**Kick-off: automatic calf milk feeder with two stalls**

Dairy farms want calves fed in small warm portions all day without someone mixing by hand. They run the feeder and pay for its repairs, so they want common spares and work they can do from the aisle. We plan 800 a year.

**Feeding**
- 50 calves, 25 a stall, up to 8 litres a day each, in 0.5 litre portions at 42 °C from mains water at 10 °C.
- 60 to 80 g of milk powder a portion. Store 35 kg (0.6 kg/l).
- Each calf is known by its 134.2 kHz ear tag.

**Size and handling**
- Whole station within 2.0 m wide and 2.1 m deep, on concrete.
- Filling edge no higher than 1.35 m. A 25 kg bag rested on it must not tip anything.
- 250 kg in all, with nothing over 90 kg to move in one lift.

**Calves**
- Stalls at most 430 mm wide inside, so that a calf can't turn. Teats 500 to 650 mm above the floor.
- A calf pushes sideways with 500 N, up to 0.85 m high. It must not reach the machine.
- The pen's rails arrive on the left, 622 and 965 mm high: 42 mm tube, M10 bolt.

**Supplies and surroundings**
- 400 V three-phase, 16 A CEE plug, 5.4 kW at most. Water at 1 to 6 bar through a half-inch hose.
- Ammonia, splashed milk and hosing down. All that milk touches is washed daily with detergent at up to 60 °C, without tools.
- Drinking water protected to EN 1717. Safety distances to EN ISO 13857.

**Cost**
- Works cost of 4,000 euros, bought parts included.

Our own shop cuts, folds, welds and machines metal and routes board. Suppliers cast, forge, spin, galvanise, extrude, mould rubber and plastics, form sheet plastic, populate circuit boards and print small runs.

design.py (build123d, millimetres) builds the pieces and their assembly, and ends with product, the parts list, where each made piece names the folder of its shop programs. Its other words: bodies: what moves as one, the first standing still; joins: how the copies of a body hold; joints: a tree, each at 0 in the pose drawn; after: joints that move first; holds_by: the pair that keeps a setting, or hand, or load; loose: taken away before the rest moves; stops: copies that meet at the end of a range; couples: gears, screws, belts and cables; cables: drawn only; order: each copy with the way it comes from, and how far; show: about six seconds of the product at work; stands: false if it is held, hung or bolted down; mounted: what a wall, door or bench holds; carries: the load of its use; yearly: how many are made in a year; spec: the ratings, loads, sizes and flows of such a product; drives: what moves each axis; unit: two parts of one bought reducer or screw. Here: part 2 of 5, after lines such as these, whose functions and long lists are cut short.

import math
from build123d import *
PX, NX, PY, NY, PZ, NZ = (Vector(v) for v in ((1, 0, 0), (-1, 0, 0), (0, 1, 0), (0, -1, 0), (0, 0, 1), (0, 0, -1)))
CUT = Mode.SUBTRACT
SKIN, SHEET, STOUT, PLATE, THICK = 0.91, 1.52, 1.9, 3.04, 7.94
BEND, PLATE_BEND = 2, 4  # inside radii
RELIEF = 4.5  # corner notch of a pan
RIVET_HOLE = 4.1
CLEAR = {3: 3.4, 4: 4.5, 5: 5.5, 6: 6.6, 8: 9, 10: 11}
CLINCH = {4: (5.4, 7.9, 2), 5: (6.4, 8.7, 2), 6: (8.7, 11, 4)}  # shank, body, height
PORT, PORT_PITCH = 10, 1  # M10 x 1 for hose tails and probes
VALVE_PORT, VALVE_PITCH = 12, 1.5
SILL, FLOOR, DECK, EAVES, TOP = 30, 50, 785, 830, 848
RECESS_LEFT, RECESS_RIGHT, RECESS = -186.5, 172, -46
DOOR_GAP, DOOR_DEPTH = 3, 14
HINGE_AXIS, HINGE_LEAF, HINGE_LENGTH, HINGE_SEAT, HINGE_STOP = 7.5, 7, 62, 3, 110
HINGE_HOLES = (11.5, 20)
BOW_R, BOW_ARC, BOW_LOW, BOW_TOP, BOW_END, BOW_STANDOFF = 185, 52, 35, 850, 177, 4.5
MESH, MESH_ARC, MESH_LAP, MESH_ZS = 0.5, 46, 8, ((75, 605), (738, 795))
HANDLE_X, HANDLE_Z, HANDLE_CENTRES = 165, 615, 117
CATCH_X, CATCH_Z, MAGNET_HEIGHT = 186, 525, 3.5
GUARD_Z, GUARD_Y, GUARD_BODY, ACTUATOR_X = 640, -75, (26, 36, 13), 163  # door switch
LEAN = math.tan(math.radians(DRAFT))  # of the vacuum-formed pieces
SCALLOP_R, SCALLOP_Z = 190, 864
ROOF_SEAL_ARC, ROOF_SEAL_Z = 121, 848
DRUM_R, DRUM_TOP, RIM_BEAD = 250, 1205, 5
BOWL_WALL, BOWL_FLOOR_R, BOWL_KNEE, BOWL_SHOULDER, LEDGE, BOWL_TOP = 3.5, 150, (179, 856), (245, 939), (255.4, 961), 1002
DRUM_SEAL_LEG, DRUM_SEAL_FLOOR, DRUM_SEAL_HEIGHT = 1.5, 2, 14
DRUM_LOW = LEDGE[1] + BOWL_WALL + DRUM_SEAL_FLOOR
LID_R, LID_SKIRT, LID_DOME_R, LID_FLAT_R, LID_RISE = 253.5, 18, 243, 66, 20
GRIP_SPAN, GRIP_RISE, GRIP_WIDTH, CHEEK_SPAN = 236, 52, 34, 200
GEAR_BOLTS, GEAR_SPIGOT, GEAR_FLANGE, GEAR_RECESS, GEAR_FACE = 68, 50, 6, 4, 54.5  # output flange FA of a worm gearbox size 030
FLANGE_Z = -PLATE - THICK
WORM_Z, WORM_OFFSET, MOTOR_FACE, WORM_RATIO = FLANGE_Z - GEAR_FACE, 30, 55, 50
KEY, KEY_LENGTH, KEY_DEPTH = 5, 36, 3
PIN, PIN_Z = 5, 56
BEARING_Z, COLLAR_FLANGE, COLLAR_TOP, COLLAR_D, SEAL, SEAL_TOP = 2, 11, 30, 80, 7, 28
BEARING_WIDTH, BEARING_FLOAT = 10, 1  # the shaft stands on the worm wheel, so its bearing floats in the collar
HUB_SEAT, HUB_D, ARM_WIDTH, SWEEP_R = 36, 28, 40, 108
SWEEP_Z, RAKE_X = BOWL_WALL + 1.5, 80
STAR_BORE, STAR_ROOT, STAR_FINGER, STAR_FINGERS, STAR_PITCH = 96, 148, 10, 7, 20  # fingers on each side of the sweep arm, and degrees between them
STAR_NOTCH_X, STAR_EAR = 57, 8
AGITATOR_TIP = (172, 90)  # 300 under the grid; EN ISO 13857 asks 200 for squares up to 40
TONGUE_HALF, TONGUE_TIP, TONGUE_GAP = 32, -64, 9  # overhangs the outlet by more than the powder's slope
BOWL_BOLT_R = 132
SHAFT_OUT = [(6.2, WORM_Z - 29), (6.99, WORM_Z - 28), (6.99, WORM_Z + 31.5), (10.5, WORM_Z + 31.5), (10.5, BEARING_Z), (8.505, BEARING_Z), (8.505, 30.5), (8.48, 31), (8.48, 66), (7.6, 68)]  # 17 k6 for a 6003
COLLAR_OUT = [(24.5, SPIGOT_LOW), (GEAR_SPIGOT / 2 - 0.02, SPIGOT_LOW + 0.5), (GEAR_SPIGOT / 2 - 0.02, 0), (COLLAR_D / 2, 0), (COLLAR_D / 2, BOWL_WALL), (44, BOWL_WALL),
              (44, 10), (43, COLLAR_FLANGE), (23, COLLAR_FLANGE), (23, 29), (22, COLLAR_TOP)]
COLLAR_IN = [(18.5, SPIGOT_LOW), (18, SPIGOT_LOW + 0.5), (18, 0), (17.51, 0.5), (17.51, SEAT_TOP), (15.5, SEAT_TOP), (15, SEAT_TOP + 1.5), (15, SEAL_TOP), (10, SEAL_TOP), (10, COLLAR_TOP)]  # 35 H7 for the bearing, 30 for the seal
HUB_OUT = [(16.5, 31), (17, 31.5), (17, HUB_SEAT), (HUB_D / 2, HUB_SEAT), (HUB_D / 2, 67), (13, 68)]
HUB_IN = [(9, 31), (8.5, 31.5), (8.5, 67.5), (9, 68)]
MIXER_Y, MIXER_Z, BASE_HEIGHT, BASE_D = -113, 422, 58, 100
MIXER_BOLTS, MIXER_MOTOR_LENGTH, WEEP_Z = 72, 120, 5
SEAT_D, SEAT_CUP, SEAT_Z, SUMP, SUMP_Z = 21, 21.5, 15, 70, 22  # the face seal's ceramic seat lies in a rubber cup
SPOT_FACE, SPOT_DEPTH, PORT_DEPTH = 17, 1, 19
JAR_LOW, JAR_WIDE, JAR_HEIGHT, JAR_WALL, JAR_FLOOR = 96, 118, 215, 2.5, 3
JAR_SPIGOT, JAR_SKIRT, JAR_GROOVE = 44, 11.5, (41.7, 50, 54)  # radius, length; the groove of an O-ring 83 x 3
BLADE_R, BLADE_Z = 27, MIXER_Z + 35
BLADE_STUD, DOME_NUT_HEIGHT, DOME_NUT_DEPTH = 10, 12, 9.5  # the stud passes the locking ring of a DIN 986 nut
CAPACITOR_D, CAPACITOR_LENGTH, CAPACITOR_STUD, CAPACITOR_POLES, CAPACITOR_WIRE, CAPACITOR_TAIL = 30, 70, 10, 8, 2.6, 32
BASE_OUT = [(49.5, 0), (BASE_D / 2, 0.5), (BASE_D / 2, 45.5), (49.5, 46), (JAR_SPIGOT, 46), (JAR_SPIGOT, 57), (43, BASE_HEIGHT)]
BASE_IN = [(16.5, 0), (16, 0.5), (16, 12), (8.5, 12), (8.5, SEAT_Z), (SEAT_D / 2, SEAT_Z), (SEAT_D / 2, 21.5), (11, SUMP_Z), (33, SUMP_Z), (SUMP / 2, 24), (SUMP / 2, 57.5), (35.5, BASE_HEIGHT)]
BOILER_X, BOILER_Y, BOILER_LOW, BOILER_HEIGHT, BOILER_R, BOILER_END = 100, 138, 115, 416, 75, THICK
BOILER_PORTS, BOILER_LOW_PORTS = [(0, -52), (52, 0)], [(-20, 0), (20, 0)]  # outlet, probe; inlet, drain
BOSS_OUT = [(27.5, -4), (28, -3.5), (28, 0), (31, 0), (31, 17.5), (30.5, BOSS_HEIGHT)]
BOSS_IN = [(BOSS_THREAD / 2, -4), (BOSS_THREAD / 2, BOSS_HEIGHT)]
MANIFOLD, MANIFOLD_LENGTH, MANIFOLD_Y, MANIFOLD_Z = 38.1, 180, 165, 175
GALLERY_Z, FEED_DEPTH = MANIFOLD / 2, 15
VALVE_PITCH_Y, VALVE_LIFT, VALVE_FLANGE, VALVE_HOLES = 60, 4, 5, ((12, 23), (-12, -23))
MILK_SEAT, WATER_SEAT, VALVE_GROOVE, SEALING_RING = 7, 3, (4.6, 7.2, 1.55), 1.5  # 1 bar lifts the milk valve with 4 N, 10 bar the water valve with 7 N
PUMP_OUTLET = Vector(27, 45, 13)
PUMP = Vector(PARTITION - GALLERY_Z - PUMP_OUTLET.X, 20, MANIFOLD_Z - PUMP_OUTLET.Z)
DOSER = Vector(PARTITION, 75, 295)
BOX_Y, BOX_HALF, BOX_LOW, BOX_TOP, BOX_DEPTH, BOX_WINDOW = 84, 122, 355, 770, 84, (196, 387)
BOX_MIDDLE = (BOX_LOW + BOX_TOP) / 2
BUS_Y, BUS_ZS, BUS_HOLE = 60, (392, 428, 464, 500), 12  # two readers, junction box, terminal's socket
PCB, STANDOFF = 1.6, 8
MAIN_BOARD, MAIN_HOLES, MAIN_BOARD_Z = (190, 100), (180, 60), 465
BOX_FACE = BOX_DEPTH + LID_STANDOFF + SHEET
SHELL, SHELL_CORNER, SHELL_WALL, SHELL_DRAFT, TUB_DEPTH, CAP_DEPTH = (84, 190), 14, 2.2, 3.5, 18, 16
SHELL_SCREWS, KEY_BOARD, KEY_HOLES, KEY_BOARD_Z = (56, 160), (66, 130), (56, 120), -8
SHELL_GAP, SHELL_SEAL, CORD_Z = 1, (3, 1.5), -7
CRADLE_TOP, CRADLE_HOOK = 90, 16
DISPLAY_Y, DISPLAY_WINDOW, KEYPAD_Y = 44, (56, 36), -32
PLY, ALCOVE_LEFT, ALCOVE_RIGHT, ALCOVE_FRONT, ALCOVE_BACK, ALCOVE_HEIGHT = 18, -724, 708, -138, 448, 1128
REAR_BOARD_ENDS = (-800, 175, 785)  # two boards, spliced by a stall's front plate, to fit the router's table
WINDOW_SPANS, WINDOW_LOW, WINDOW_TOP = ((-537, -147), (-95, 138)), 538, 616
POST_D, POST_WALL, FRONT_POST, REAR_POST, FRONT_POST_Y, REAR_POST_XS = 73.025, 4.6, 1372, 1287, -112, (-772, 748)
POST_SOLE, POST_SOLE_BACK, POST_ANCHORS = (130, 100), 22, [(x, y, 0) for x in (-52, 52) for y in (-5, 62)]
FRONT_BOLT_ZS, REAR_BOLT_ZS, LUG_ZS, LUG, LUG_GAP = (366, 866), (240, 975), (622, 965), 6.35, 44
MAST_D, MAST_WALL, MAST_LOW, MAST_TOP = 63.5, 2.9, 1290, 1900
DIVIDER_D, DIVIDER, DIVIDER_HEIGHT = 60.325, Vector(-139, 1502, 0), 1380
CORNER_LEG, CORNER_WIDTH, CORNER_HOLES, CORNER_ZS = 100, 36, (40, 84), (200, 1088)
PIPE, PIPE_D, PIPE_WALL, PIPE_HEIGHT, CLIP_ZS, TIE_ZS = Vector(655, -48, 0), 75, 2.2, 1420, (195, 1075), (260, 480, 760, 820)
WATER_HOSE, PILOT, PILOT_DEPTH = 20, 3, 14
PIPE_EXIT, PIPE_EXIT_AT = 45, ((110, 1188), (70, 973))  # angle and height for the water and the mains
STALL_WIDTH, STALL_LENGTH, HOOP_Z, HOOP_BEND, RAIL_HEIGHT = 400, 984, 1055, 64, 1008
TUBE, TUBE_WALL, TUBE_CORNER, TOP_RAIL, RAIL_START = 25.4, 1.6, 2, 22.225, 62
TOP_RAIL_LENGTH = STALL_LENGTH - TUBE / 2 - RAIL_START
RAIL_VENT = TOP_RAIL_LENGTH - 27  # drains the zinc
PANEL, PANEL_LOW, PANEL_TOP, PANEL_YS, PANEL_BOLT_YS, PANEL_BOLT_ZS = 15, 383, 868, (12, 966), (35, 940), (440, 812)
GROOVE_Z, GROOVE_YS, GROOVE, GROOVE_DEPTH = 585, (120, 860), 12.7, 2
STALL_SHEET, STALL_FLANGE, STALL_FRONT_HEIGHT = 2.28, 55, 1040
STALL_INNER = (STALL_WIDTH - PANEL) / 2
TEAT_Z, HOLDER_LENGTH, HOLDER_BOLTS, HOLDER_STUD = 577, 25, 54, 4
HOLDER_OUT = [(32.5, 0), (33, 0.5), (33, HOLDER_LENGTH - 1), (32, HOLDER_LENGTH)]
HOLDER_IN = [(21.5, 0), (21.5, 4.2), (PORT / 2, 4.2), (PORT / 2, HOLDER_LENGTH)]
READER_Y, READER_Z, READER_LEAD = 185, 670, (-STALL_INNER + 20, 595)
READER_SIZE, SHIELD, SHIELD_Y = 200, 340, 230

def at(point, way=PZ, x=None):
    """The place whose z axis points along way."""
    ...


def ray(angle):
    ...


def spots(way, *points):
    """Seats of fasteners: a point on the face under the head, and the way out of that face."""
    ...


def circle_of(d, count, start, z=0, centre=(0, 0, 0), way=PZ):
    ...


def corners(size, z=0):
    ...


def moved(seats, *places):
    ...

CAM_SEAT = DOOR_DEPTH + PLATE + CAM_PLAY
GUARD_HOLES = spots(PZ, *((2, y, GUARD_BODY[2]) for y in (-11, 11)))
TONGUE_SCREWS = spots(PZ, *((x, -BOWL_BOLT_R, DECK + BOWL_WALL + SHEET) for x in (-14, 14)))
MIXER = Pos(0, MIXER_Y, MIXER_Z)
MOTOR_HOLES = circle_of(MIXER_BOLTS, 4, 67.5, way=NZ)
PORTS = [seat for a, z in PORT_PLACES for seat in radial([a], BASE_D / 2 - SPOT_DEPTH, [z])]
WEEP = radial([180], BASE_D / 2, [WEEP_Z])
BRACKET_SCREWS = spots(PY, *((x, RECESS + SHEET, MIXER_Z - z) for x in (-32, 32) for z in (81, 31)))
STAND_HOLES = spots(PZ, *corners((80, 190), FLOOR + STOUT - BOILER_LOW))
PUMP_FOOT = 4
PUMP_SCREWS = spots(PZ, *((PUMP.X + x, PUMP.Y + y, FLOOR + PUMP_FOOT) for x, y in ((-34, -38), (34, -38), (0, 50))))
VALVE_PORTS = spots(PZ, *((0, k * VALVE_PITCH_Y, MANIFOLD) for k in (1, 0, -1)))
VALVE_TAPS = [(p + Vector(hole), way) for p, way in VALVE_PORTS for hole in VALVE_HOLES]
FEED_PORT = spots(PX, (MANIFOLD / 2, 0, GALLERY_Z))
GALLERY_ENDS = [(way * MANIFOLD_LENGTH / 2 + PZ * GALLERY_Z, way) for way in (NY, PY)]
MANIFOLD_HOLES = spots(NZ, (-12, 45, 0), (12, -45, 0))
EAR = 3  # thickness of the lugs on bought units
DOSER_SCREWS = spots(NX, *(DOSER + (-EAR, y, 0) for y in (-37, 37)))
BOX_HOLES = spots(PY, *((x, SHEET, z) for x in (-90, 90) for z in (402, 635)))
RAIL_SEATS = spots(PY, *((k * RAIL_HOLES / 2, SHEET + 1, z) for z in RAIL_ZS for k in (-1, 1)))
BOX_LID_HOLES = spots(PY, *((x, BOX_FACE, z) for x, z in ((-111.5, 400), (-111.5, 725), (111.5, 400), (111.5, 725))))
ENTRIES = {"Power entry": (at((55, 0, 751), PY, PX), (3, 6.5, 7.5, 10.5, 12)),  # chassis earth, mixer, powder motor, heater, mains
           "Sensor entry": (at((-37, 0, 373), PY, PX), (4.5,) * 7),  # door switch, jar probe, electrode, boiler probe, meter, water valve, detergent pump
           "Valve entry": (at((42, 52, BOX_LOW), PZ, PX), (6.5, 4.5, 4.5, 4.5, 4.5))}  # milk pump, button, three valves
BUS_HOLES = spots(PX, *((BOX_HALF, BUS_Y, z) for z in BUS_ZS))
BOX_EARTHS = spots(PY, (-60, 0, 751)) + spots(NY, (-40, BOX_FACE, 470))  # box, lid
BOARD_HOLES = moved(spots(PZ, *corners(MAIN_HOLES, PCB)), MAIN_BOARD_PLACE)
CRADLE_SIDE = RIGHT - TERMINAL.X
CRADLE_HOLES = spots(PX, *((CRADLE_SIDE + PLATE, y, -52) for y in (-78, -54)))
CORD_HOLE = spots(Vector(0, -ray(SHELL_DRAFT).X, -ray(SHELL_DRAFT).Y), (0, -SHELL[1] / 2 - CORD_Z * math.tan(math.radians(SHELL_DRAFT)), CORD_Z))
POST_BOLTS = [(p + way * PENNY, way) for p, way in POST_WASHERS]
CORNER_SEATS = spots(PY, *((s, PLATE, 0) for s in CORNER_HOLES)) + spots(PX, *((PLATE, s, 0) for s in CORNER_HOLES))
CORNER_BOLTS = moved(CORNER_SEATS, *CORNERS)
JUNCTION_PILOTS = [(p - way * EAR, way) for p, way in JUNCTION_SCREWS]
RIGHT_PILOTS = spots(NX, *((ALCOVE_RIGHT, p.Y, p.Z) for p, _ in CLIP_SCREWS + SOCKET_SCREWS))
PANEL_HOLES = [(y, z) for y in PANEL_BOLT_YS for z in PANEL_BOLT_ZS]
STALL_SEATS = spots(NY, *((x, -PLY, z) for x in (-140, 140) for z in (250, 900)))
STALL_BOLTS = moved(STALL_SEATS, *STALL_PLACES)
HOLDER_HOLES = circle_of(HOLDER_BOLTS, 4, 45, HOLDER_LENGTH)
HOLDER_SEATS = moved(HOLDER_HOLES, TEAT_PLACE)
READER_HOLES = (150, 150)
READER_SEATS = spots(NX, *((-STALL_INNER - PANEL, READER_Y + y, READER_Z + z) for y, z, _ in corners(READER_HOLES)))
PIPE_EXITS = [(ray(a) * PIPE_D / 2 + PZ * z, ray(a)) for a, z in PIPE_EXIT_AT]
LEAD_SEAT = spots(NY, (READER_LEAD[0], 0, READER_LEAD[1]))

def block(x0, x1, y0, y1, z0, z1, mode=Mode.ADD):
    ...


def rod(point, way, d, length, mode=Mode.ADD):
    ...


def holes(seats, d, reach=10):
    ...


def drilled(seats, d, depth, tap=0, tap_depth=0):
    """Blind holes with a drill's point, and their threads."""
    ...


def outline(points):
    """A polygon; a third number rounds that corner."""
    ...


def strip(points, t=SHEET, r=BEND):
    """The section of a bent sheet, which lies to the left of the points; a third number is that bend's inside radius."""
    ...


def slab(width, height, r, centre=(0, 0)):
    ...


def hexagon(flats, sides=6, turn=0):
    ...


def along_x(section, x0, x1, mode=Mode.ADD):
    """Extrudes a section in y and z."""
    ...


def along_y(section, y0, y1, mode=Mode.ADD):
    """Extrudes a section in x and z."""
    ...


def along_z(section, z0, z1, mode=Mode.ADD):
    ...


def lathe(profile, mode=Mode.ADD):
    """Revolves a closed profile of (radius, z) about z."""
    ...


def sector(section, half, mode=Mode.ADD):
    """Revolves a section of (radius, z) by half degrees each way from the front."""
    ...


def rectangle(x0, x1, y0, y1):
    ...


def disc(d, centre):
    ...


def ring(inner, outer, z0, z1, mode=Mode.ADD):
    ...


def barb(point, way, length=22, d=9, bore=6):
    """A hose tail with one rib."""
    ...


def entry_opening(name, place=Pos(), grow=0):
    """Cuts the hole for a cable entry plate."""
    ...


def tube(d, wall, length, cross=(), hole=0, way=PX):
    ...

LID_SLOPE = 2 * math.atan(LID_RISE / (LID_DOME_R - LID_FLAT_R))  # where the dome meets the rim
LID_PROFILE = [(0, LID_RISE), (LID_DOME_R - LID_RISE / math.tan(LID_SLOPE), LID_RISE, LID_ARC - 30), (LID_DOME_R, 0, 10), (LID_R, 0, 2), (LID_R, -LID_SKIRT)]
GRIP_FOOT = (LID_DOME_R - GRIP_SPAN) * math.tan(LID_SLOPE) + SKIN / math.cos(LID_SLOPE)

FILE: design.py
GRIP_R = (GRIP_SPAN ** 2 + (GRIP_RISE - GRIP_FOOT) ** 2) / (2 * (GRIP_RISE - GRIP_FOOT))
GRIP_ARC = math.degrees(math.asin(GRIP_SPAN / GRIP_R))


def make_lid_handle():
    with BuildPart() as handle:
        sector(rectangle(GRIP_R, GRIP_R + PLATE, -GRIP_WIDTH / 2, GRIP_WIDTH / 2), GRIP_ARC)
    return handle.part


def make_handle_cheek():  # closes the handle to a ridge
    knee, top, r = LID_PROFILE[1]
    half = [(knee + SKIN * math.tan(LID_SLOPE / 2), top + SKIN, r + SKIN), (LID_DOME_R, SKIN / math.cos(LID_SLOPE)), (LID_DOME_R, 2 * GRIP_RISE)]
    with BuildPart() as cheek:
        along_z(outline(half + [(-x, *rest) for x, *rest in half[::-1]]), 0, SHEET)
        along_z(disc(2 * GRIP_R, (0, GRIP_RISE - GRIP_R)), 0, SHEET, Mode.INTERSECT)
        block(-CHEEK_SPAN, CHEEK_SPAN, 0, 2 * GRIP_RISE, 0, SHEET, Mode.INTERSECT)
    return cheek.part


# Powder drive
def make_powder_shaft():
    with BuildPart() as shaft:
        lathe([(0, SHAFT_OUT[0][1]), *SHAFT_OUT, (0, SHAFT_OUT[-1][1])])
        with BuildSketch(Plane.YZ.offset(7 - KEY_DEPTH)):
            with Locations((0, WORM_Z)):
                SlotOverall(KEY_LENGTH, KEY, rotation=90)  # DIN 6885
        extrude(amount=KEY, mode=CUT)
        holes(spots(PX, (0, 0, PIN_Z)), PIN, 20)
    return shaft.part


def make_bearing_collar():
    with BuildPart() as collar:
        lathe(COLLAR_OUT + COLLAR_IN[::-1])
        holes(circle_of(GEAR_BOLTS, 4, 0), CLEAR[6], 20)
    return collar.part


def make_rotor_hub():
    with BuildPart() as hub:
        lathe(HUB_OUT + HUB_IN[::-1])
        holes(spots(PX, (0, 0, PIN_Z)), PIN, 20)
    return hub.part


def make_sweep_arm():
    low = SWEEP_Z
    with BuildPart() as arm:
        along_y(strip([(-SWEEP_R, low), (-60, low), (-38, HUB_SEAT), (38, HUB_SEAT), (60, low), (SWEEP_R, low)], PLATE, PLATE_BEND), -ARM_WIDTH / 2, ARM_WIDTH / 2)
        for side in (-1, 1):  # raked tips push the powder outward under the tongue
            along_z(outline([(side * RAKE_X, side * ARM_WIDTH / 2), (side * SWEEP_R, side * ARM_WIDTH / 2), (side * SWEEP_R, 0)]), 0, 12, CUT)
        holes(spots(PZ, (0, 0, HUB_SEAT)), HUB_D + 0.3)
    return arm.part


def make_dosing_star():  # its pockets carry the powder under the tongue; its ears are welded to the sweep arm's feet
    fan = STAR_PITCH * (STAR_FINGERS - 1)
    with BuildPart() as star:
        with BuildSketch(Plane.XY.offset(SWEEP_Z)):
            with PolarLocations(0, STAR_FINGERS, 90 - fan / 2, fan, endpoint=True):
                RectangleRounded(2 * SWEEP_R, STAR_FINGER, 2)
            Circle(STAR_ROOT / 2)
            RectangleRounded(2 * RAKE_X, ARM_WIDTH + 2 * STAR_EAR, 2)
            Circle(STAR_BORE / 2, mode=CUT)
            with PolarLocations(STAR_NOTCH_X, 2):
                Rectangle(SWEEP_R, ARM_WIDTH + 0.3, align=(Align.MIN, Align.CENTER), mode=CUT)
        extrude(amount=PLATE)
    return star.part


def make_agitator_arm():
    seat, (r, z) = HUB_SEAT + PLATE, AGITATOR_TIP
    with BuildPart() as arm:
        along_x(strip([(-r, z), (-125, seat), (125, seat), (r, z)], PLATE, PLATE_BEND), -ARM_WIDTH / 2, ARM_WIDTH / 2)
        holes(spots(PZ, (0, 0, seat)), HUB_D + 0.3)
    return arm.part


def make_dosing_tongue():
    heel = -BOWL_BOLT_R - 8
    with BuildPart() as tongue:
        along_x(strip([(heel, 0), (-122, 0), (-116, TONGUE_GAP), (TONGUE_TIP, TONGUE_GAP)]), -TONGUE_HALF, TONGUE_HALF)
        for side in (-1, 1):  # clears the bowl's corner
            along_z(outline([(side * 20, heel), (side * TONGUE_HALF, heel), (side * TONGUE_HALF, heel + 5)]), 0, SHEET, CUT)
        holes(spots(PZ, *((p.X, p.Y, 0) for p, _ in TONGUE_SCREWS)), CLEAR[5], 3)
    return tongue.part


# Mixer
def make_mixer_base():  # the outlet lies under the sump's floor, the electrode 6 over the outlet's crown
    with BuildPart() as base:
        lathe(BASE_OUT + BASE_IN[::-1])
        ring(JAR_GROOVE[0], BASE_D / 2, *JAR_GROOVE[1:], CUT)
        drilled(MOTOR_HOLES, 4.2, 12, 5, 9.5)
        for p, way in PORTS:
            rod(p, way, SPOT_FACE, 2 * SPOT_DEPTH, CUT)
        drilled(PORTS, PORT - PORT_PITCH, PORT_DEPTH, PORT, 10)
        holes(WEEP, 5, 36)
    return base.part


def jar_body(inset, low):
    lean = math.degrees(math.atan((JAR_WIDE - JAR_LOW) / 2 / JAR_HEIGHT))
    with BuildPart() as body:
        with BuildSketch(Plane.XY.offset(JAR_HEIGHT)) as mouth:
            RegularPolygon(JAR_WIDE / 2 - inset, 8, major_radius=False, rotation=22.5)
            fillet(mouth.vertices(), 20 - inset)
        extrude(amount=low - JAR_HEIGHT, taper=lean)
        fillet(body.faces().sort_by(Axis.Z)[0].edges(), 4 - inset)
    return body.part


def jar_outside():
    r = JAR_SPIGOT + 0.1
    with BuildPart() as body:
        add(jar_body(0, 0))
        lathe([(r, JAR_FLOOR), (r, 0), (r + 0.15, 1.5 - JAR_SKIRT), (r + 0.8, -JAR_SKIRT), (r + JAR_WALL, -JAR_SKIRT), (r + JAR_WALL + 0.25, JAR_FLOOR)])
    return body.part


def make_mixer_jar():  # its skirt is pushed over the base's O-ring; it lifts off by 13 and comes out to the front
    with BuildPart() as jar:
        add(jar_outside())
        add(jar_body(JAR_WALL, JAR_FLOOR), mode=CUT)
        holes(spots(PZ, (0, 0, 0)), SUMP)
    return jar.part


def make_mixer_blade():
    with BuildPart() as blade:
        along_y(strip([(-BLADE_R, 8), (-16, 0), (16, 0), (BLADE_R, 8)]), -8, 8)
        with BuildSketch():
            Circle(3.1)
            Rectangle(8, 5.2, mode=Mode.INTERSECT)  # drives on the shaft's flats
        extrude(amount=SHEET, mode=CUT)
    return blade.part


COWL_HALF, COWL_FACET = 50, 27


def make_mixer_bracket():
    wall = RECESS - MIXER_Y
    with BuildPart() as bracket:
        along_x(strip([(wall, -96), (wall, 0), (-COWL_HALF, 0)], PLATE, PLATE_BEND), -COWL_HALF, COWL_HALF)
        for side in (-1, 1):
            along_z(outline([(side * COWL_FACET, -COWL_HALF), (side * COWL_HALF, -COWL_HALF), (side * COWL_HALF, -COWL_FACET)]), -5, 1, CUT)
        holes(spots(PZ, (0, 0, 0)), 32.4)
        holes(MOTOR_HOLES, CLEAR[5])
        holes(moved(BRACKET_SCREWS, MIXER.inverse()), CLINCH[5][0])
    return bracket.part


def make_mixer_cowl():  # its sides are the bracket's gussets
    w, f, back = COWL_HALF, COWL_FACET, RECESS - MIXER_Y - PLATE
    with BuildPart() as cowl:
        along_z(strip([(-w, back), (-w, -f), (-f, -w), (f, -w), (w, -f), (w, back)]), -140, -PLATE)
        along_x(outline([(back - 5, -PLATE), (back, -PLATE), (back, -PLATE - 5)]), -w, w, CUT)
    return cowl.part


# Boiler, open to the spout
def make_boiler_shell():
    with BuildPart() as shell:
        ring(BOILER_R, BOILER_R + SHEET, BOILER_END, BOILER_HEIGHT - BOILER_END)
    return shell.part


def boiler_end(ports, boss=0):
    with BuildPart() as end:
        rod((0, 0, 0), PZ, 2 * (BOILER_R + 4), BOILER_END)
        holes(spots(PZ, *ports), PORT)
        if boss:
            holes(spots(PZ, (0, 0, 0)), boss)
    return end.part


def make_boiler_bottom():
    return boiler_end(BOILER_LOW_PORTS)


def make_boiler_top():
    return boiler_end(BOILER_PORTS, 2 * BOSS_OUT[1][0] + 0.3)


def make_heater_boss():
    with BuildPart() as boss:
        lathe(BOSS_OUT + BOSS_IN[::-1])
    return boss.part


def make_boiler_stand():
    foot = FLOOR - BOILER_LOW
    with BuildPart() as stand:
        along_x(strip([(-106, foot), (-70, foot), (-70, -STOUT), (70, -STOUT), (70, foot), (106, foot)], STOUT), -52, 52)
        holes(spots(PZ, (0, 0, 0)), 76)
        holes(STAND_HOLES, CLEAR[5])
    return stand.part


def make_valve_manifold():
    with BuildPart() as manifold:
        block(-MANIFOLD / 2, MANIFOLD / 2, -MANIFOLD_LENGTH / 2, MANIFOLD_LENGTH / 2, 0, MANIFOLD)
        holes(GALLERY_ENDS, PORT - PORT_PITCH, MANIFOLD_LENGTH / 2 + 1)
        holes(GALLERY_ENDS, PORT, 10)
        drilled(VALVE_PORTS, MILK_SEAT, MANIFOLD - GALLERY_Z)
        drilled(VALVE_TAPS, 3.3, 12, 4, 9.5)
        drilled(FEED_PORT, PORT - PORT_PITCH, FEED_DEPTH, PORT, 10)
        drilled(MANIFOLD_HOLES, 4.2, 15, 5, 12.5)
    return manifold.part


# Control box
def make_control_box():  # back, roof and floor; welded all round into the front
    inner = BOX_HALF - SHEET
    with BuildPart() as box:
        along_x(strip([(BOX_DEPTH, BOX_TOP), (0, BOX_TOP), (0, BOX_LOW), (BOX_DEPTH, BOX_LOW)]), -inner, inner)
        along_z(outline([(-inner, 0), (inner, 0), (inner, BOX_DEPTH, BEND), (-inner, BOX_DEPTH, BEND)]), BOX_LOW, BOX_TOP, Mode.INTERSECT)
        for name in ENTRIES:
            entry_opening(name)
        holes(BOX_HOLES + RAIL_SEATS, RIVET_HOLE)
        holes(BOARD_HOLES, 4.2, 12)
        holes(BOX_EARTHS[:1], 5)
    return box.part


def make_box_front():  # the sides, and the flat frame that the gasket seals on
    face = BOX_DEPTH + SHEET
    with BuildPart() as front:
        along_z(strip([(BOX_HALF, 0), (BOX_HALF, face), (-BOX_HALF, face), (-BOX_HALF, 0)]), BOX_LOW, BOX_TOP)
        along_y(slab(*BOX_WINDOW, 2, (0, BOX_MIDDLE)), BOX_DEPTH, face, CUT)
        holes(BOX_LID_HOLES, 7.1)
        holes(BUS_HOLES, BUS_HOLE)
    return front.part


def make_box_lid():
    out = SHEET + 0.5
    x, z0, z1, rim = BOX_HALF + out, BOX_LOW - out, BOX_TOP + out, BOX_FACE - 16
    with BuildPart() as lid:
        along_z(strip([(x, rim), (x, BOX_FACE), (-x, BOX_FACE), (-x, rim)]), z0 + RELIEF, z1 - RELIEF)
        along_x(strip([(rim, z0), (BOX_FACE, z0), (BOX_FACE, z1), (rim, z1)]), RELIEF - x, x - RELIEF)
        holes(BOX_LID_HOLES, CLEAR[4])
        holes(BOX_EARTHS[1:], 5)
    return lid.part


def circuit_board(size, fixings):
    with BuildPart() as board:
        along_z(slab(*size, 3), 0, PCB)
        holes(spots(PZ, *corners(fixings)), 3.2)
    return board.part


def make_control_board():
    return circuit_board(MAIN_BOARD, MAIN_HOLES)


def make_terminal_board():
    return circuit_board(KEY_BOARD, KEY_HOLES)


# Hand terminal; each shell has its rim at z = 0, and the cap's bosses keep the gap for the seal
def shell_body(depth, inset):
    with BuildPart() as body:
        extrude(slab(SHELL[0] - 2 * inset, SHELL[1] - 2 * inset, SHELL_CORNER - inset), math.copysign(abs(depth) - inset, depth), taper=SHELL_DRAFT)
        fillet(body.faces().sort_by(Axis.Z)[-1 if depth > 0 else 0].edges(), 5 - inset)
    return body.part


def pegs(points, way, d, length, mode=Mode.ADD):
    """Bosses or their cores, d across at the tip and drafted from there along way."""
    with Locations(*(at(p, way) for p in points)):
        Cone(d / 2, d / 2 + length * math.tan(math.radians(1)), length, align=(Align.CENTER, Align.CENTER, Align.MIN), mode=mode)


def tub_openings():
    with BuildPart() as wells:
        pegs(corners(SHELL_SCREWS, -2.5), NZ, 6.2, TUB_DEPTH)
        for p in corners(SHELL_SCREWS):
            rod(p, NZ, 3.3, 3)
    return wells.part


def cap_openings():
    with BuildPart() as windows:
        for size, y in ((DISPLAY_WINDOW, DISPLAY_Y), ((24, 3), KEYPAD_Y + 30)):  # display, keypad's tail
            extrude(Plane.XY.offset(CAP_DEPTH - SHELL_WALL) * slab(*size, 1.2, (0, y)), SHELL_WALL + 1, taper=-3)
    return windows.part


def moulded_tub():
    floor = TUB_DEPTH - SHELL_WALL
    with BuildPart() as tub:
        add(shell_body(-TUB_DEPTH, 0))
        add(shell_body(-TUB_DEPTH, SHELL_WALL), mode=CUT)
        pegs(corners(SHELL_SCREWS), NZ, 9.6, floor + 0.5)
        pegs(corners(KEY_HOLES, KEY_BOARD_Z), NZ, 6, floor + KEY_BOARD_Z + 0.5)
        fillet([e for e in tub.edges().filter_by(GeomType.CIRCLE) if e.is_closed and abs(e.arc_center.Z + floor) < 0.01], 0.6)
        for p in corners(KEY_HOLES, KEY_BOARD_Z):
            rod(p, NZ, 2.3, floor + KEY_BOARD_Z + 0.7, CUT)
        add(tub_openings(), mode=CUT)
    return tub.part


def make_terminal_tub():
    with BuildPart() as tub:
        add(moulded_tub())
        holes(CORD_HOLE, 8.2, 5)
    return tub.part


def make_terminal_cap():
    with BuildPart() as cap:
        add(shell_body(CAP_DEPTH, 0))
        add(shell_body(CAP_DEPTH, SHELL_WALL), mode=CUT)
        pegs(corners(SHELL_SCREWS, -SHELL_GAP), PZ, 6.2, SHELL_GAP + CAP_DEPTH - SHELL_WALL + 0.5)
        pegs(corners(SHELL_SCREWS, CAP_DEPTH - SHELL_WALL), NZ, 2.05, SHELL_GAP + CAP_DEPTH - SHELL_WALL, CUT)
        add(cap_openings(), mode=CUT)
    return cap.part


def make_terminal_cradle():  # two hooks hold the terminal's foot, and the back reaches to its top
    back, front, low, cheek, half = -TUB_DEPTH - PLATE, CAP_DEPTH + SHELL_GAP + 0.8 + PLATE, -SHELL[1] / 2 - PLATE, SHELL[0] / 2 + 1, 36
    hook = low + PLATE + CRADLE_HOOK
    with BuildPart() as cradle:
        along_x(strip([(hook, front), (low, front), (low, back), (CRADLE_TOP, back)], PLATE, PLATE_BEND), -half, half)
        along_z(slab(2 * half, 400, 8, (0, CRADLE_TOP - 200)), back, front, Mode.INTERSECT)
        along_y(strip([(cheek, 0), (cheek, -TUB_DEPTH), (CRADLE_SIDE, -TUB_DEPTH), (CRADLE_SIDE, -64)], PLATE, PLATE_BEND), -88, -42)
        along_z(slab(18, 2 * CRADLE_HOOK + 20, 4, (0, low)), back, front, CUT)  # for the lead
        holes(CRADLE_HOLES, RIVET_HOLE)
    return cradle.part


# Stalls
def square_tube():
    with BuildSketch() as section:
        RectangleRounded(TUBE, TUBE, TUBE_CORNER)
        RectangleRounded(TUBE - 2 * TUBE_WALL, TUBE - 2 * TUBE_WALL, TUBE_CORNER - TUBE_WALL, mode=CUT)
    return section.sketch


HOOP_VENTS = (40, 100, 160)  # from the hoop's end; they drain the zinc


def make_stall_hoop():
    end = STALL_WIDTH - TUBE / 2
    with BuildPart() as bow:
        with BuildLine():
            FilletPolyline((0, 0, 0), (0, 0, HOOP_Z), (end, 0, HOOP_Z), radius=HOOP_BEND)
        sweep(square_tube())
        holes(spots(PY, *((end - s, 0, HOOP_Z) for s in HOOP_VENTS)), 10, TUBE)
    return bow.part


def make_stall_upright():
    with BuildPart() as upright:
        along_z(square_tube(), 0, HOOP_Z + TUBE / 2)
    return upright.part


def make_stall_rail():
    return tube(TOP_RAIL, TUBE_WALL, TOP_RAIL_LENGTH, [RAIL_VENT], CLEAR[6])


def make_rail_end():  # its tongue is welded into the rail
    shoulder = RAIL_START - PANEL_BOLT_YS[0]
    half = [(-14, 13, 8), (shoulder, 13), (shoulder, 8.7), (shoulder + 25, 8.7, 2)]
    with BuildPart() as end:
        along_z(outline([(x, -y, *r) for x, y, *r in half] + half[::-1]), -LUG / 2, LUG / 2)
        holes(spots(PZ, (0, 0, 0)), CLEAR[6])
    return end.part


def make_stall_sole():  # takes a leg and two floor anchors M10
    with BuildPart() as sole:
        along_z(outline([(-20, -20, 6), (85, -20, 10), (85, 22, 10), (22, 85, 10), (-20, 85, 10)]), 0, LUG)
        along_z(slab(TUBE + 0.4, TUBE + 0.4, TUBE_CORNER), 0, LUG, CUT)
        holes(spots(PZ, (65, 0, 0), (0, 65, 0)), CLEAR[10])
    return sole.part


def make_panel_tab():
    weld = STALL_LENGTH - TUBE / 2 - PANEL_BOLT_YS[1]
    with BuildPart() as tab:
        along_z(outline([(weld, -20), (weld, 20), (-16, 20, 8), (-16, -20, 8)]), 0, PLATE)
        holes(spots(PZ, (0, 0, 0)), CLEAR[6])
    return tab.part


PANEL_HOLE = 8.5  # room for the plastic to grow


def panel(seats):
    """Lies in its own x (along the stall) and y (up), with the grooved face on top at z = 0."""
    (y0, y1), (g0, g1) = PANEL_YS, GROOVE_YS
    with BuildPart() as board:
        along_z(slab(y1 - y0, PANEL_TOP - PANEL_LOW, 10, (-(y0 + y1) / 2, (PANEL_LOW + PANEL_TOP) / 2)), -PANEL, 0)
        with BuildSketch():
            with Locations((-(g0 + g1) / 2, GROOVE_Z)):
                SlotCenterToCenter(g1 - g0, GROOVE)
        extrude(amount=-GROOVE_DEPTH, mode=CUT)
        holes(spots(PZ, *((-y, z, 0) for y, z in PANEL_HOLES)), PANEL_HOLE, 20)
        if seats:
            holes(spots(PZ, *((-p.Y, p.Z, 0) for p, _ in seats)), CLEAR[5], 20)
    return board.part


def make_left_panel():
    return panel(READER_SEATS)


def make_right_panel():
    return panel([])


def make_stall_front():
    w = STALL_INNER
    with BuildPart() as plate:
        along_z(strip([(-w, STALL_FLANGE), (-w, 0), (w, 0), (w, STALL_FLANGE)], STALL_SHEET, 2.5), 0, STALL_FRONT_HEIGHT)
        holes(spots(PX, *((0, PANEL_BOLT_YS[0], z) for z in (*PANEL_BOLT_ZS, RAIL_HEIGHT))), CLEAR[6], STALL_WIDTH)
        holes(STALL_SEATS, CLEAR[8], 25)
        holes(spots(PY, (0, 0, TEAT_Z)), 27)
        holes(HOLDER_SEATS, HOLDER_STUD, 2 * HOLDER_LENGTH)
        holes(LEAD_SEAT, 14)
    return plate.part


def make_reader_shield():  # keeps the reader's field out of the next stall
    with BuildPart() as shield:
        along_z(slab(SHIELD, SHIELD, 20, (SHIELD_Y - READER_Y, 0)), 0, SHEET)
        holes(spots(PZ, *corners(READER_HOLES)), CLEAR[5])
    return shield.part


LEAD_GUARD = READER_Y - READER_SIZE / 2 - STALL_SHEET - 0.7


def make_lead_guard():  # keeps the calf from the reader's lead
    return tube(TOP_RAIL, TUBE_WALL, LEAD_GUARD)


def make_teat_holder():  # comes off its studs with four wing nuts
    with BuildPart() as holder:
        lathe(HOLDER_OUT + HOLDER_IN[::-1])
        holes(HOLDER_HOLES, CLEAR[4], HOLDER_LENGTH + 1)
    return holder.part


# Alcove
def on_board(seats, way):
    return [(p, w) for p, w in seats if w.dot(way) > 0.9]


def rear_board(x0, x1):
    with BuildPart() as board:
        along_y(slab(x1 - x0, ALCOVE_HEIGHT, 2, ((x0 + x1) / 2, ALCOVE_HEIGHT / 2)), ALCOVE_BACK, ALCOVE_BACK + PLY)
        for a, b in WINDOW_SPANS:  # for teat holder, hose and reader lead
            along_y(slab(b - a, WINDOW_TOP - WINDOW_LOW, 8, ((a + b) / 2, (WINDOW_LOW + WINDOW_TOP) / 2)), ALCOVE_BACK, ALCOVE_BACK + PLY, CUT)
        holes(on_board(POST_BOLTS, NY), CLEAR[10], 25)
        holes(on_board(CORNER_BOLTS, NY), CLEAR[6], 25)
        holes(STALL_BOLTS, CLEAR[8], 25)
        drilled(JUNCTION_PILOTS, PILOT, PILOT_DEPTH)
    return board.part


def make_long_rear_board():
    return rear_board(*REAR_BOARD_ENDS[:2])


def make_short_rear_board():
    return rear_board(*REAR_BOARD_ENDS[1:])


def side_board(x, inward):
    with BuildPart() as board:
        along_x(slab(ALCOVE_BACK - ALCOVE_FRONT, ALCOVE_HEIGHT, 2, ((ALCOVE_FRONT + ALCOVE_BACK) / 2, ALCOVE_HEIGHT / 2)), x, x - inward.X * PLY)
        holes(on_board(POST_BOLTS, inward), CLEAR[10], 25)
        holes(on_board(CORNER_BOLTS, inward), CLEAR[6], 25)
        if inward.X < 0:
            drilled(RIGHT_PILOTS, PILOT, PILOT_DEPTH)
    return board.part


def make_left_board():
    return side_board(ALCOVE_LEFT, PX)


def make_right_board():
    return side_board(ALCOVE_RIGHT, NX)


def make_corner_bracket():
    with BuildPart() as bracket:
        along_z(strip([(0, CORNER_LEG), (0, 0), (CORNER_LEG, 0)], PLATE, PLATE_BEND), -CORNER_WIDTH / 2, CORNER_WIDTH / 2)
        holes(CORNER_SEATS, CLEAR[6])
    return bracket.part


def make_front_post():
    return tube(POST_D, POST_WALL, FRONT_POST, FRONT_BOLT_ZS, CLEAR[10])


def make_rear_post():
    return tube(POST_D, POST_WALL, REAR_POST, REAR_BOLT_ZS, CLEAR[10], PY)


def make_divider_post():
    return tube(DIVIDER_D, MAST_WALL, DIVIDER_HEIGHT)


def sole(d):  # takes a post and four floor anchors M10, under the bedding
    with BuildPart() as plate:
        along_z(slab(*POST_SOLE, 8, (0, POST_SOLE[1] / 2 - POST_SOLE_BACK)), 0, LUG)
        holes(spots(PZ, (0, 0, 0)), d + 0.4)
        holes(spots(PZ, *POST_ANCHORS), CLEAR[10])
    return plate.part


def make_post_sole():
    return sole(POST_D)


def make_divider_sole():
    return sole(DIVIDER_D)


def make_service_mast():
    return tube(MAST_D, MAST_WALL, MAST_TOP - MAST_LOW)


def make_service_pipe():
    with BuildPart() as pipe:
        add(tube(PIPE_D, PIPE_WALL, PIPE_HEIGHT))
        holes(PIPE_EXITS, PIPE_EXIT, 14)
    return pipe.part


def make_rail_lug():  # a pair takes a rail of the pen
    with BuildPart() as lug:
        along_y(outline([(0, -30), (0, 30), (-72, 30, 14), (-72, -30, 14)]), 0, LUG)
        holes(spots(PY, (-40, 0, 0)), CLEAR[10])
    return lug.part


# Bought: fasteners
CAP_HEADS = {3: (5.5, 3, 2.5), 4: (7, 4, 3), 5: (8.5, 5, 4), 6: (10, 6, 5)}  # ISO 4762: head, height, key
BUTTON_HEADS = {4: (7.6, 2.2, 2.5), 5: (9.5, 2.75, 3), 6: (10.5, 3.3, 4), 8: (14, 4.4, 5)}  # ISO 7380

COUNTERSUNK_HEADS = {4: (8.96, 2.5)}  # ISO 10642
FLATS = {4: 7, 5: 8, 6: 10, 8: 13, 10: 16}


def make_cap_screw(d, length):
    head, height, key = CAP_HEADS[d]
    with BuildPart() as screw:
        lathe([(0, -length), (d / 2, -length), (d / 2, 0), (head / 2, 0), (head / 2, height, 0.4), (0, height)])
        along_z(hexagon(key), height / 2, height, CUT)
    return screw.part


def make_button_screw(d, length):
    head, height, key = BUTTON_HEADS[d]
    with BuildPart() as screw:
        lathe([(0, -length), (d / 2, -length), (d / 2, 0), (head / 2, 0), (head / 2, 0.15 * height), (0.4 * head, 0.65 * height), (0.62 * key, height), (0, height)])
        along_z(hexagon(key), 0.4 * height, height, CUT)
    return screw.part


def make_countersunk_screw(d, length):
    head, key = COUNTERSUNK_HEADS[d]
    with BuildPart() as screw:
        lathe([(0, -length), (d / 2, -length), (d / 2, (d - head) / 2), (head / 2, 0), (0, 0)])
        along_z(hexagon(key), -0.44 * d, 0, CUT)
    return screw.part


def make_tapping_screw(d, length):
    with BuildPart() as screw:
        lathe([(0, -length), (0.1 * d, -length), (d / 2, 0.8 * d - length), (d / 2, 0), (0.95 * d, 0), (0.95 * d, 0.45 * d), (0.62 * d, 0.83 * d), (0, 0.83 * d)])
    return screw.part


def make_hexagon_bolt(d, length):
    with BuildPart() as bolt:
        along_z(hexagon(FLATS[d]), 0, 0.64 * d)
        rod((0, 0, 0), NZ, d, length)
    return bolt.part


def make_nut(d, flats, height, flange=0, collar=0):
    with BuildPart() as nut:
        along_z(hexagon(flats), 0, height)
        if flange:
            rod((0, 0, 0), PZ, flange, 0.2 * d)
        if collar:
            rod((0, 0, height), PZ, 0.9 * flats, collar)
        holes(spots(PZ, (0, 0, 0)), d, 20)
    return nut.part


def make_dome_nut():
    with BuildPart() as nut:
        along_z(hexagon(FLATS[6]), 0, 4.8)
        lathe([(0, 4.8), (4.75, 4.8), (4.75, DOME_NUT_HEIGHT, 4.5), (0, DOME_NUT_HEIGHT)])
        rod((0, 0, 0), PZ, 6, DOME_NUT_DEPTH, CUT)
    return nut.part


def make_wing_nut():  # DIN 315, M4
    wing = [(2, 1.9), (3.7, 1.9), (10, 9.2), (6.8, 10.4), (2, 5.2)]
    with BuildPart() as nut:
        lathe([(0, 0), (4, 0), (3.2, 5.2), (0, 5.2)])
        along_y(outline(wing + [(-x, z) for x, z in wing[::-1]]), -0.8, 0.8)
        holes(spots(PZ, (0, 0, 0)), 4)
    return nut.part


def make_clinch_nut(d):
    shank, body, height = CLINCH[d]
    with BuildPart() as nut:
        lathe([(d / 2, -0.9), (shank / 2, -0.9), (shank / 2, 0), (body / 2, 0), (body / 2, height), (d / 2, height)])
    return nut.part


def make_sleeve(bore, d, length):
    with BuildPart() as sleeve:
        rod((0, 0, 0), PZ, d, length)
        if bore:
            rod((0, 0, 0), PZ, bore, length, CUT)
    return sleeve.part


def make_bearing_ring(bore, d):
    with BuildPart() as race:
        lathe([(bore / 2, 0, 0.3), (d / 2, 0, 0.3), (d / 2, BEARING_WIDTH, 0.3), (bore / 2, BEARING_WIDTH, 0.3)])
    return race.part


def make_blind_rivet(grip):
    with BuildPart() as rivet:
        lathe([(1, 1.3), (2.6, 1.1), (4, 0.4), (4, 0), (2, 0), (2, -grip), (2.9, -grip - 1), (2.2, -grip - 4), (0, -grip - 4), (0, 0.3), (1, 0.3)])
    return rivet.part


def make_grommet(hole, bore, wall=SHEET, head=0):
    rim, lip = head / 2 or hole / 2 + min(2.5, hole / 7), hole / 2 + min(1.5, hole / 10)
    with BuildPart() as rubber:
        lathe([(bore / 2, 2), (rim, 2, 0.8), (rim, 0, 0.8), (hole / 2, 0), (hole / 2, -wall), (lip, -wall, 0.5), (lip, -wall - 2, 1), (bore / 2, -wall - 2)])
    return rubber.part


def make_gland(d, flats, bore):
    with BuildPart() as gland:
        lathe([(0, -8), (d / 2, -8), (d / 2, 7), (flats / 2, 7), (flats / 2, 25, 4), (0, 25)])
        along_z(hexagon(flats), 0, 3.5)
        along_z(hexagon(flats + 0.2), 7, 17)
        holes(spots(PZ, (0, 0, 0)), bore, 30)
    return gland.part


def make_parallel_key():
    with BuildPart() as key:
        with BuildSketch(Plane.YZ):
            SlotOverall(KEY_LENGTH, KEY, rotation=90)
        extrude(amount=KEY)
    return key.part


# Bought: cabinet fittings
def make_machine_foot():
    low = STOUT - FLOOR
    with BuildPart() as foot:
        lathe([(0, low), (27, low, 2), (25, low + 24, 4), (9, low + 27), (9, 0), (5, 0), (5, 18), (0, 18)])
    return foot.part


def hinge_leaf(side):
    """Lies on z = 0 with its pin along y; the door's leaf is at +x."""
    half, axis = HINGE_LENGTH / 2, Vector(0, 0, HINGE_AXIS)
    middle, ends = [(-12, 24)], [(-half, half - 12.2), (12.2, half - 12.2)]
    with BuildPart() as leaf:
        along_z(outline([(side * 1.5, -half), (side * 20, -half, 7), (side * 20, half, 7), (side * 1.5, half)]), 0, HINGE_LEAF)
        if side < 0:  # the stop
            way, back = ray(HINGE_STOP), ray(HINGE_STOP - 90) * 0.5 + (0, HINGE_AXIS)
            along_y(outline([tuple(back + way * 4)[:2], tuple(back + way * 12)[:2], (-14, HINGE_LEAF - 1), (-3, HINGE_LEAF - 1)]), -10, 10)
        for y, length in ends if side > 0 else middle:
            rod(axis + PY * (y - 0.2), PY, 14, length + 0.4, CUT)
        for y, length in middle if side > 0 else ends:
            rod(axis + PY * y, PY, 13, length)
        rod(axis - PY * half, PY, 5.2 if side > 0 else 5, HINGE_LENGTH, CUT if side > 0 else Mode.ADD)
        for y in (-HINGE_HOLES[1], HINGE_HOLES[1]):
            rod((side * HINGE_HOLES[0], y, HINGE_SEAT), PZ, 9, 10, CUT)
            rod((side * HINGE_HOLES[0], y, 0), PZ, RIVET_HOLE, 10, CUT)
    return leaf.part


def make_bow_handle():
    end = HANDLE_CENTRES / 2
    with BuildPart() as handle:
        along_x(strip([(end + 10, 0), (end + 10, 40, 6), (0, 52, 200), (-end - 10, 40, 6), (-end - 10, 0)], 12), -8, 8)
        for y in (-end, end):
            along_z(slab(24, 22, 5, (0, y)), 0, 30)
            rod((0, y, 0), PZ, 6, 14, CUT)
    return handle.part


def make_latch_body():
    with BuildPart() as body:
        lathe([(5.1, -DOOR_DEPTH), (9.5, -DOOR_DEPTH), (9.5, 0), (11.5, 0), (11.5, 2), (5.1, 2)])
    return body.part


def make_latch_knob():
    with BuildPart() as knob:
        along_z(slab(54, 22, 3), 2.1, 11)
        chamfer(knob.faces().sort_by(Axis.Z)[-1].edges(), 1.5)
        rod((0, 0, 3), NZ, 10, CAM_SEAT + 3)
        block(-3, 3, -3, 3, -CAM_SEAT, -CAM_SEAT - 2.8)
        rod((0, 0, -CAM_SEAT - 2.8), PZ, 4, 10, CUT)
    return knob.part


def make_pot_magnet():
    with BuildPart() as magnet:
        lathe([(0, -9), (2, -9), (2, 0), (10, 0), (10, MAGNET_HEIGHT), (0, MAGNET_HEIGHT)])
    return magnet.part


def make_push_button():
    with BuildPart() as button:
        along_z(slab(24, 24, 2), 0, 4)
        along_z(slab(18, 18, 1.5), 4, 6)
        rod((0, 0, 0), NZ, 16, 18)
    return button.part


def make_can_socket():
    with BuildPart() as socket:
        lathe([(0, -14), (8, -14), (8, 0), (10, 0), (10, 3), (7.5, 3), (7.5, 16, 2), (4, 20), (0, 20)])
    return socket.part


def make_hose_outlet():
    with BuildPart() as outlet:
        along_z(hexagon(17), 0, 5)
        rod((0, 0, 0), NZ, 14, 9)
        barb((0, 0, 5), PZ, 20)
        barb((0, 0, -9), NZ, 18)
        holes(spots(PZ, (0, 0, 0)), 6, 30)
    return outlet.part


def make_door_mesh(low, top):
    with BuildPart() as mesh:
        sector(rectangle(BOW_R - SHEET - MESH, BOW_R - SHEET, low - MESH_LAP, top + MESH_LAP), MESH_ARC + math.degrees(MESH_LAP / BOW_R))
    return mesh.part


def make_door_switch():
    with BuildPart() as switch:
        along_z(slab(*GUARD_BODY[:2], 2), 0, GUARD_BODY[2])
        holes(GUARD_HOLES, CLEAR[4], GUARD_BODY[2])
    return switch.part


def make_switch_actuator():
    with BuildPart() as actuator:
        lathe([(2, 0), (6.5, 0), (6.5, 12, 1), (0, 12), (0, 8), (2, 8)])
    return actuator.part


def make_drum_seal():  # bonded on, so that no powder creeps under it
    inner, outer, low, top = DRUM_R - DRUM_SEAL_LEG, DRUM_R + SKIN + DRUM_SEAL_LEG, DRUM_LOW - DRUM_SEAL_FLOOR, DRUM_LOW + DRUM_SEAL_HEIGHT
    with BuildPart() as seal:
        lathe([(inner, top), (inner, low, 1.5), (outer, low, 2), (outer, top), (DRUM_R + SKIN, top), (DRUM_R + SKIN, DRUM_LOW), (DRUM_R, DRUM_LOW), (DRUM_R, top)])
    return seal.part


def make_roof_seal():  # its lip lies on the bowl and leads water off to the front
    top, low = ROOF_SEAL_Z, ROOF_SEAL_Z - 12
    wall = {z: SCALLOP_R - LEAN * (SCALLOP_Z - z) for z in (low, top)}
    lip = [(BOWL_FLOOR_R + (BOWL_KNEE[0] - BOWL_FLOOR_R) * (z - DECK) / (BOWL_KNEE[1] - DECK) - 0.5, z) for z in (top + 3, top + 1)]
    with BuildPart() as seal:
        sector(outline([(wall[low], low), (wall[top], top), *lip, (wall[top] - 2, top - 2), (wall[low] - 2, low)]), ROOF_SEAL_ARC)
    return seal.part


def make_lid_rim():
    inner = LID_R - SKIN
    with BuildPart() as rim:
        lathe([(LID_R + SKIN, 1.5), (LID_R + 4, 1.5, 1.5), (LID_R + 4, -25, 2), (inner, -25), (inner, -LID_SKIRT), (LID_R + SKIN, -LID_SKIRT)])
    return rim.part


def make_door_seal():
    inner, low, top = BOW_R - SHEET, BOW_TOP - 11, BOW_TOP + 6
    with BuildPart() as seal:
        sector(outline([(inner - 1.5, low), (inner, low), (inner, BOW_TOP), (BOW_R, BOW_TOP), (BOW_R, low), (BOW_R + 2.5, low), (BOW_R + 2.5, top, 2), (inner - 1.5, top, 2)]), BOW_ARC - 1.5)
    return seal.part


# Bought: worm gearmotor, size 030 with output flange FA and an IEC 56 B14 motor
MOTOR_D, MOTOR_LENGTH, MOTOR_FLANGE, MOTOR_BOX = 110, 172, 80, 72
MOTOR_FRONT = -31


def make_worm_gearbox():
    worm = Vector(0, WORM_OFFSET, WORM_Z)
    with BuildPart() as housing:
        along_z(slab(80, 97, 10, (0, 8.5)), WORM_Z - 29, WORM_Z + 29)
        lathe([(0, WORM_Z), (27, WORM_Z), (27, FLANGE_Z - GEAR_FLANGE), (40, FLANGE_Z - GEAR_FLANGE), (40, FLANGE_Z), (GEAR_SPIGOT / 2, FLANGE_Z),
               (GEAR_SPIGOT / 2, FLANGE_Z - GEAR_RECESS), (0, FLANGE_Z - GEAR_RECESS)])
        rod(worm, PX, 54, MOTOR_FACE)
        rod(worm + PX * (MOTOR_FACE - 8), PX, MOTOR_FLANGE, 8)
        rod((0, 0, WORM_Z - 40), PZ, 25.2, 110, CUT)
        rod((0, 0, WORM_Z - 8.05), PZ, 48, 16.1, CUT)
        rod(worm - PX * 32, PX, 16, 100, CUT)
        holes(circle_of(GEAR_BOLTS, 4, 45, FLANGE_Z), 6.5, GEAR_FLANGE)
    return housing.part


def make_worm_wheel():
    with BuildPart() as wheel:
        rod((0, 0, WORM_Z - 31.5), PZ, 25, 63)
        rod((0, 0, WORM_Z - 8), PZ, 45, 16)
        rod((0, 0, WORM_Z - 32), PZ, 14, 64, CUT)
        block(0, 9.3, -KEY / 2, KEY / 2, WORM_Z - 32, WORM_Z + 32, CUT)
    return wheel.part


def make_powder_motor():
    with BuildPart() as housing:
        with BuildSketch(Plane.XY.offset(MOTOR_FRONT)):
            Circle(MOTOR_D * 0.44)
            with PolarLocations(MOTOR_D * 0.45, 24):
                Rectangle(MOTOR_D * 0.1, 2.4)
        extrude(amount=0.4 * MOTOR_D - MOTOR_LENGTH - MOTOR_FRONT)
        rod((0, 0, MOTOR_FRONT), NZ, MOTOR_D - 4, 13)
        rod((0, 0, 0), NZ, MOTOR_FLANGE, -MOTOR_FRONT)
        along_y(slab(MOTOR_BOX, MOTOR_BOX, 6, (0, -78)), 40, 95)  # terminal box
        rod((0, 71, -78), NX, 16, MOTOR_BOX / 2 + 6)
        rod((0, 0, 1), NZ, 9.2, MOTOR_LENGTH, CUT)
        rod((0, 0, -49), NZ, 46.6, 62, CUT)
    return housing.part


def make_motor_cowl():
    r, low = MOTOR_D / 2, -MOTOR_LENGTH
    with BuildPart() as cowl:
        lathe([(0, low), (r, low, 6), (r, low + 0.4 * MOTOR_D), (r - 2, low + 0.4 * MOTOR_D), (r - 2, low + 2, 4), (0, low + 2)])
        with BuildSketch(Plane.XY.offset(low)):
            with PolarLocations(30, 12):
                SlotOverall(30, 6)
        extrude(amount=2, mode=CUT)
    return cowl.part


def make_motor_shaft():
    with BuildPart() as shaft:
        rod((0, 0, 11 - MOTOR_LENGTH), PZ, 9, MOTOR_LENGTH + 70)
        rod((0, 0, MOTOR_FACE - 16), PZ, 14, 32)  # the worm
        rod((0, 0, -50), NZ, 46, 60)  # the cage
        with Locations((0, 0, 22 - MOTOR_LENGTH)):
            with PolarLocations(22, 7):
                Box(44, 2, 18)  # the fan
    return shaft.part


def make_shaft_seal(d, outer):
    r, h = d / 2, outer / 2
    with BuildPart() as seal:
        lathe([(r + 1.5, 0), (h - 0.4, 0), (h, 0.7), (h, SEAL), (h - 1.6, SEAL), (h - 1.6, 2), (r + 2.1, 2), (r + 2.6, 6.6), (r + 1.6, 6.6), (r, 5), (r + 1.4, 2)])
    return seal.part


def make_o_ring(bore, cord):
    with BuildPart() as seal:
        Torus((bore + cord) / 2, cord / 2)
    return seal.part


# Bought: mixer motor, pumps, valves and water parts
BLADE_SEAT = BLADE_Z - MIXER_Z + PLATE


def make_mixer_motor():
    low = -MIXER_MOTOR_LENGTH
    with BuildPart() as case:
        lathe([(5.1, 6), (15.4, 6), (15.98, 5.4), (15.98, 0), (45, 0, 2), (45, -22), (43, -22), (43, low + 22), (45, low + 22), (45, low, 2), (0, low), (0, low + 8), (5.1, low + 8),
               (5.1, -91), (23, -91), (23, -29), (5.1, -29)])
        holes(MOTOR_HOLES, CLEAR[5], MIXER_MOTOR_LENGTH)  # for its tie bolts
    return case.part


def make_mixer_rotor():
    with BuildPart() as rotor:
        lathe([(0, -110), (5, -110), (5, -90), (22.7, -90), (22.7, -30), (5, -30), (5, BLADE_SEAT), (3, BLADE_SEAT), (3, BLADE_SEAT + BLADE_STUD), (0, BLADE_SEAT + BLADE_STUD)])
        for side in (-1, 1):
            block(-4, 4, side * 2.5, side * 4, BLADE_SEAT, BLADE_SEAT + BLADE_STUD, CUT)
    return rotor.part


def make_run_capacitor():
    with BuildPart() as case:
        rod((0, 0, 0), PZ, CAPACITOR_D, CAPACITOR_LENGTH)
        fillet(case.edges().filter_by(GeomType.CIRCLE), 1)
        rod((0, 0, CAPACITOR_LENGTH), NZ, CAPACITOR_D - 4, 2, CUT)  # the resin lies below the rim
        rod((0, 0, 0), NZ, 8, CAPACITOR_STUD)
        chamfer(case.faces().sort_by(Axis.Z)[0].edges(), 0.8)
        for side in (-1, 1):
            rod((side * CAPACITOR_POLES / 2, 0, CAPACITOR_LENGTH - 2), PZ, CAPACITOR_WIRE, CAPACITOR_TAIL + 2)
    return case.part


def make_seal_head():  # bellows, spring and carbon face, at their working length; the bellows grips the shaft
    length = BLADE_Z - MIXER_Z - SUMP_Z
    with BuildPart() as head:
        lathe([(6, 0), (8, 0), (8, 1), (10, 1), (10, length - 2), (8, length), (4.85, length), (4.85, 5), (6, 4)])
    return head.part


PUMP_INLET, PUMP_LEAD = Vector(0, 0, 38), Vector(-50, 0, -40)


def make_milk_pump():  # stands on its motor; the outlet is level with the volute's floor
    low, outlet = FLOOR - PUMP.Z, PUMP_OUTLET + NY * PUMP_OUTLET.Y
    with BuildPart() as pump:
        rod((0, 0, 0), PZ, 84, PUMP_INLET.Z)
        rod((0, 0, 0), NZ, 72, -low)
        along_z(slab(84, 106, 5, (0, 6)), low, low + PUMP_FOOT)
        block(-58, -30, -16, 16, -80, PUMP_LEAD.Z)
        rod(outlet, PY, 18, PUMP_OUTLET.Y)
        barb(PUMP_INLET, PZ)
        barb(PUMP_OUTLET, PY)
        rod(PUMP_INLET, NZ, 6, 20, CUT)
        rod(outlet, PY, 6, PUMP_OUTLET.Y, CUT)
        rod((0, 0, 10), PZ, 66, 20, CUT)  # volute
        rod((0, 0, 10), NZ, 28.6, 38, CUT)  # can of the magnet coupling
        holes(moved(PUMP_SCREWS, Pos(-PUMP)), CLEAR[5], 5)
    return pump.part


def make_pump_impeller():  # about its own z
    with BuildPart() as impeller:
        lathe([(0, -27.8), (14.2, -27.8), (14.2, 11), (29, 11), (29, 14), (0, 14)])
        with Locations((0, 0, 21.8)):
            with PolarLocations(18, 6):
                Box(20, 2, 15.6, rotation=(0, 0, 25))
    return impeller.part


DOSER_TAILS = [Vector(-20, y, -29) for y in (-16, 16)]


def make_doser_head():
    with BuildPart() as head:
        along_x(slab(86, 58, 4), -EAR, 0)
        along_x(slab(58, 58, 8), -36, -EAR)
        rod((-36, 0, 0), NX, 38, 7)
        rod((0, 0, 0), PX, 32, 26)
        rod((26, 0, 0), PX, 34.5, 39.3)
        rod((-10, 0, 0), NX, 46, 20, CUT)
        rod((-10, 0, 0), PX, 6.2, 30, CUT)
        for p in DOSER_TAILS:
            barb(p, NZ, 14, 6, 3)
            rod(p, PZ, 3, 20, CUT)
        holes(moved(DOSER_SCREWS, Pos(-DOSER)), CLEAR[4], 5)
    return head.part


def make_doser_rotor():  # about its own z
    with BuildPart() as rotor:
        rod((0, 0, -19.8), PZ, 6, 32)
        rod((0, 0, 10.5), PZ, 40, 3)
        for p, _ in circle_of(29, 3, 0, 13):
            rod(p, PZ, 13, 15)  # rollers
    return rotor.part


VALVE_SEAT, VALVE_TAIL, VALVE_LEAD = 18, Vector(16, 0, 17), Vector(28, 0, 66)


def valve_body(seat):
    with BuildPart() as valve:
        rod((0, 0, 0), PZ, 32, 30)
        along_z(slab(33, 33, 4), 30, 68)  # coil
        block(15, 40, -13, 13, 42, VALVE_LEAD.Z)  # plug
        rod((0, 0, 68), PZ, 14, 5)
        barb(VALVE_TAIL - PX * 2, PX, 24)
        lathe([(0, 0), (seat / 2, 0), (seat / 2, VALVE_SEAT), (seat / 2 + 1.5, VALVE_SEAT), (seat / 2 + 1.5, 12), (11, 12), (11, 26), (6.1, 26), (6.1, 52 + VALVE_LIFT), (0, 52 + VALVE_LIFT)], CUT)
        rod(VALVE_TAIL - PX * 8, PX, 6, 10, CUT)
    return valve.part


def make_milk_valve():
    with BuildPart() as valve:
        along_z(slab(33, 58, 4), 0, VALVE_FLANGE)
        holes(spots(PZ, (0, 0, 0)), MILK_SEAT)
        add(valve_body(MILK_SEAT))
        ring(*VALVE_GROOVE[:2], 0, VALVE_GROOVE[2], CUT)
        holes(spots(PZ, *VALVE_HOLES), CLEAR[4], VALVE_FLANGE)
    return valve.part


def make_water_valve():
    with BuildPart() as valve:
        add(valve_body(WATER_SEAT))
        ring(3.5, VALVE_PORT / 2, -10, 0)
    return valve.part


def make_valve_plunger():
    with BuildPart() as plunger:
        rod((0, 0, VALVE_SEAT), PZ, 12, 52 - VALVE_SEAT)
    return plunger.part
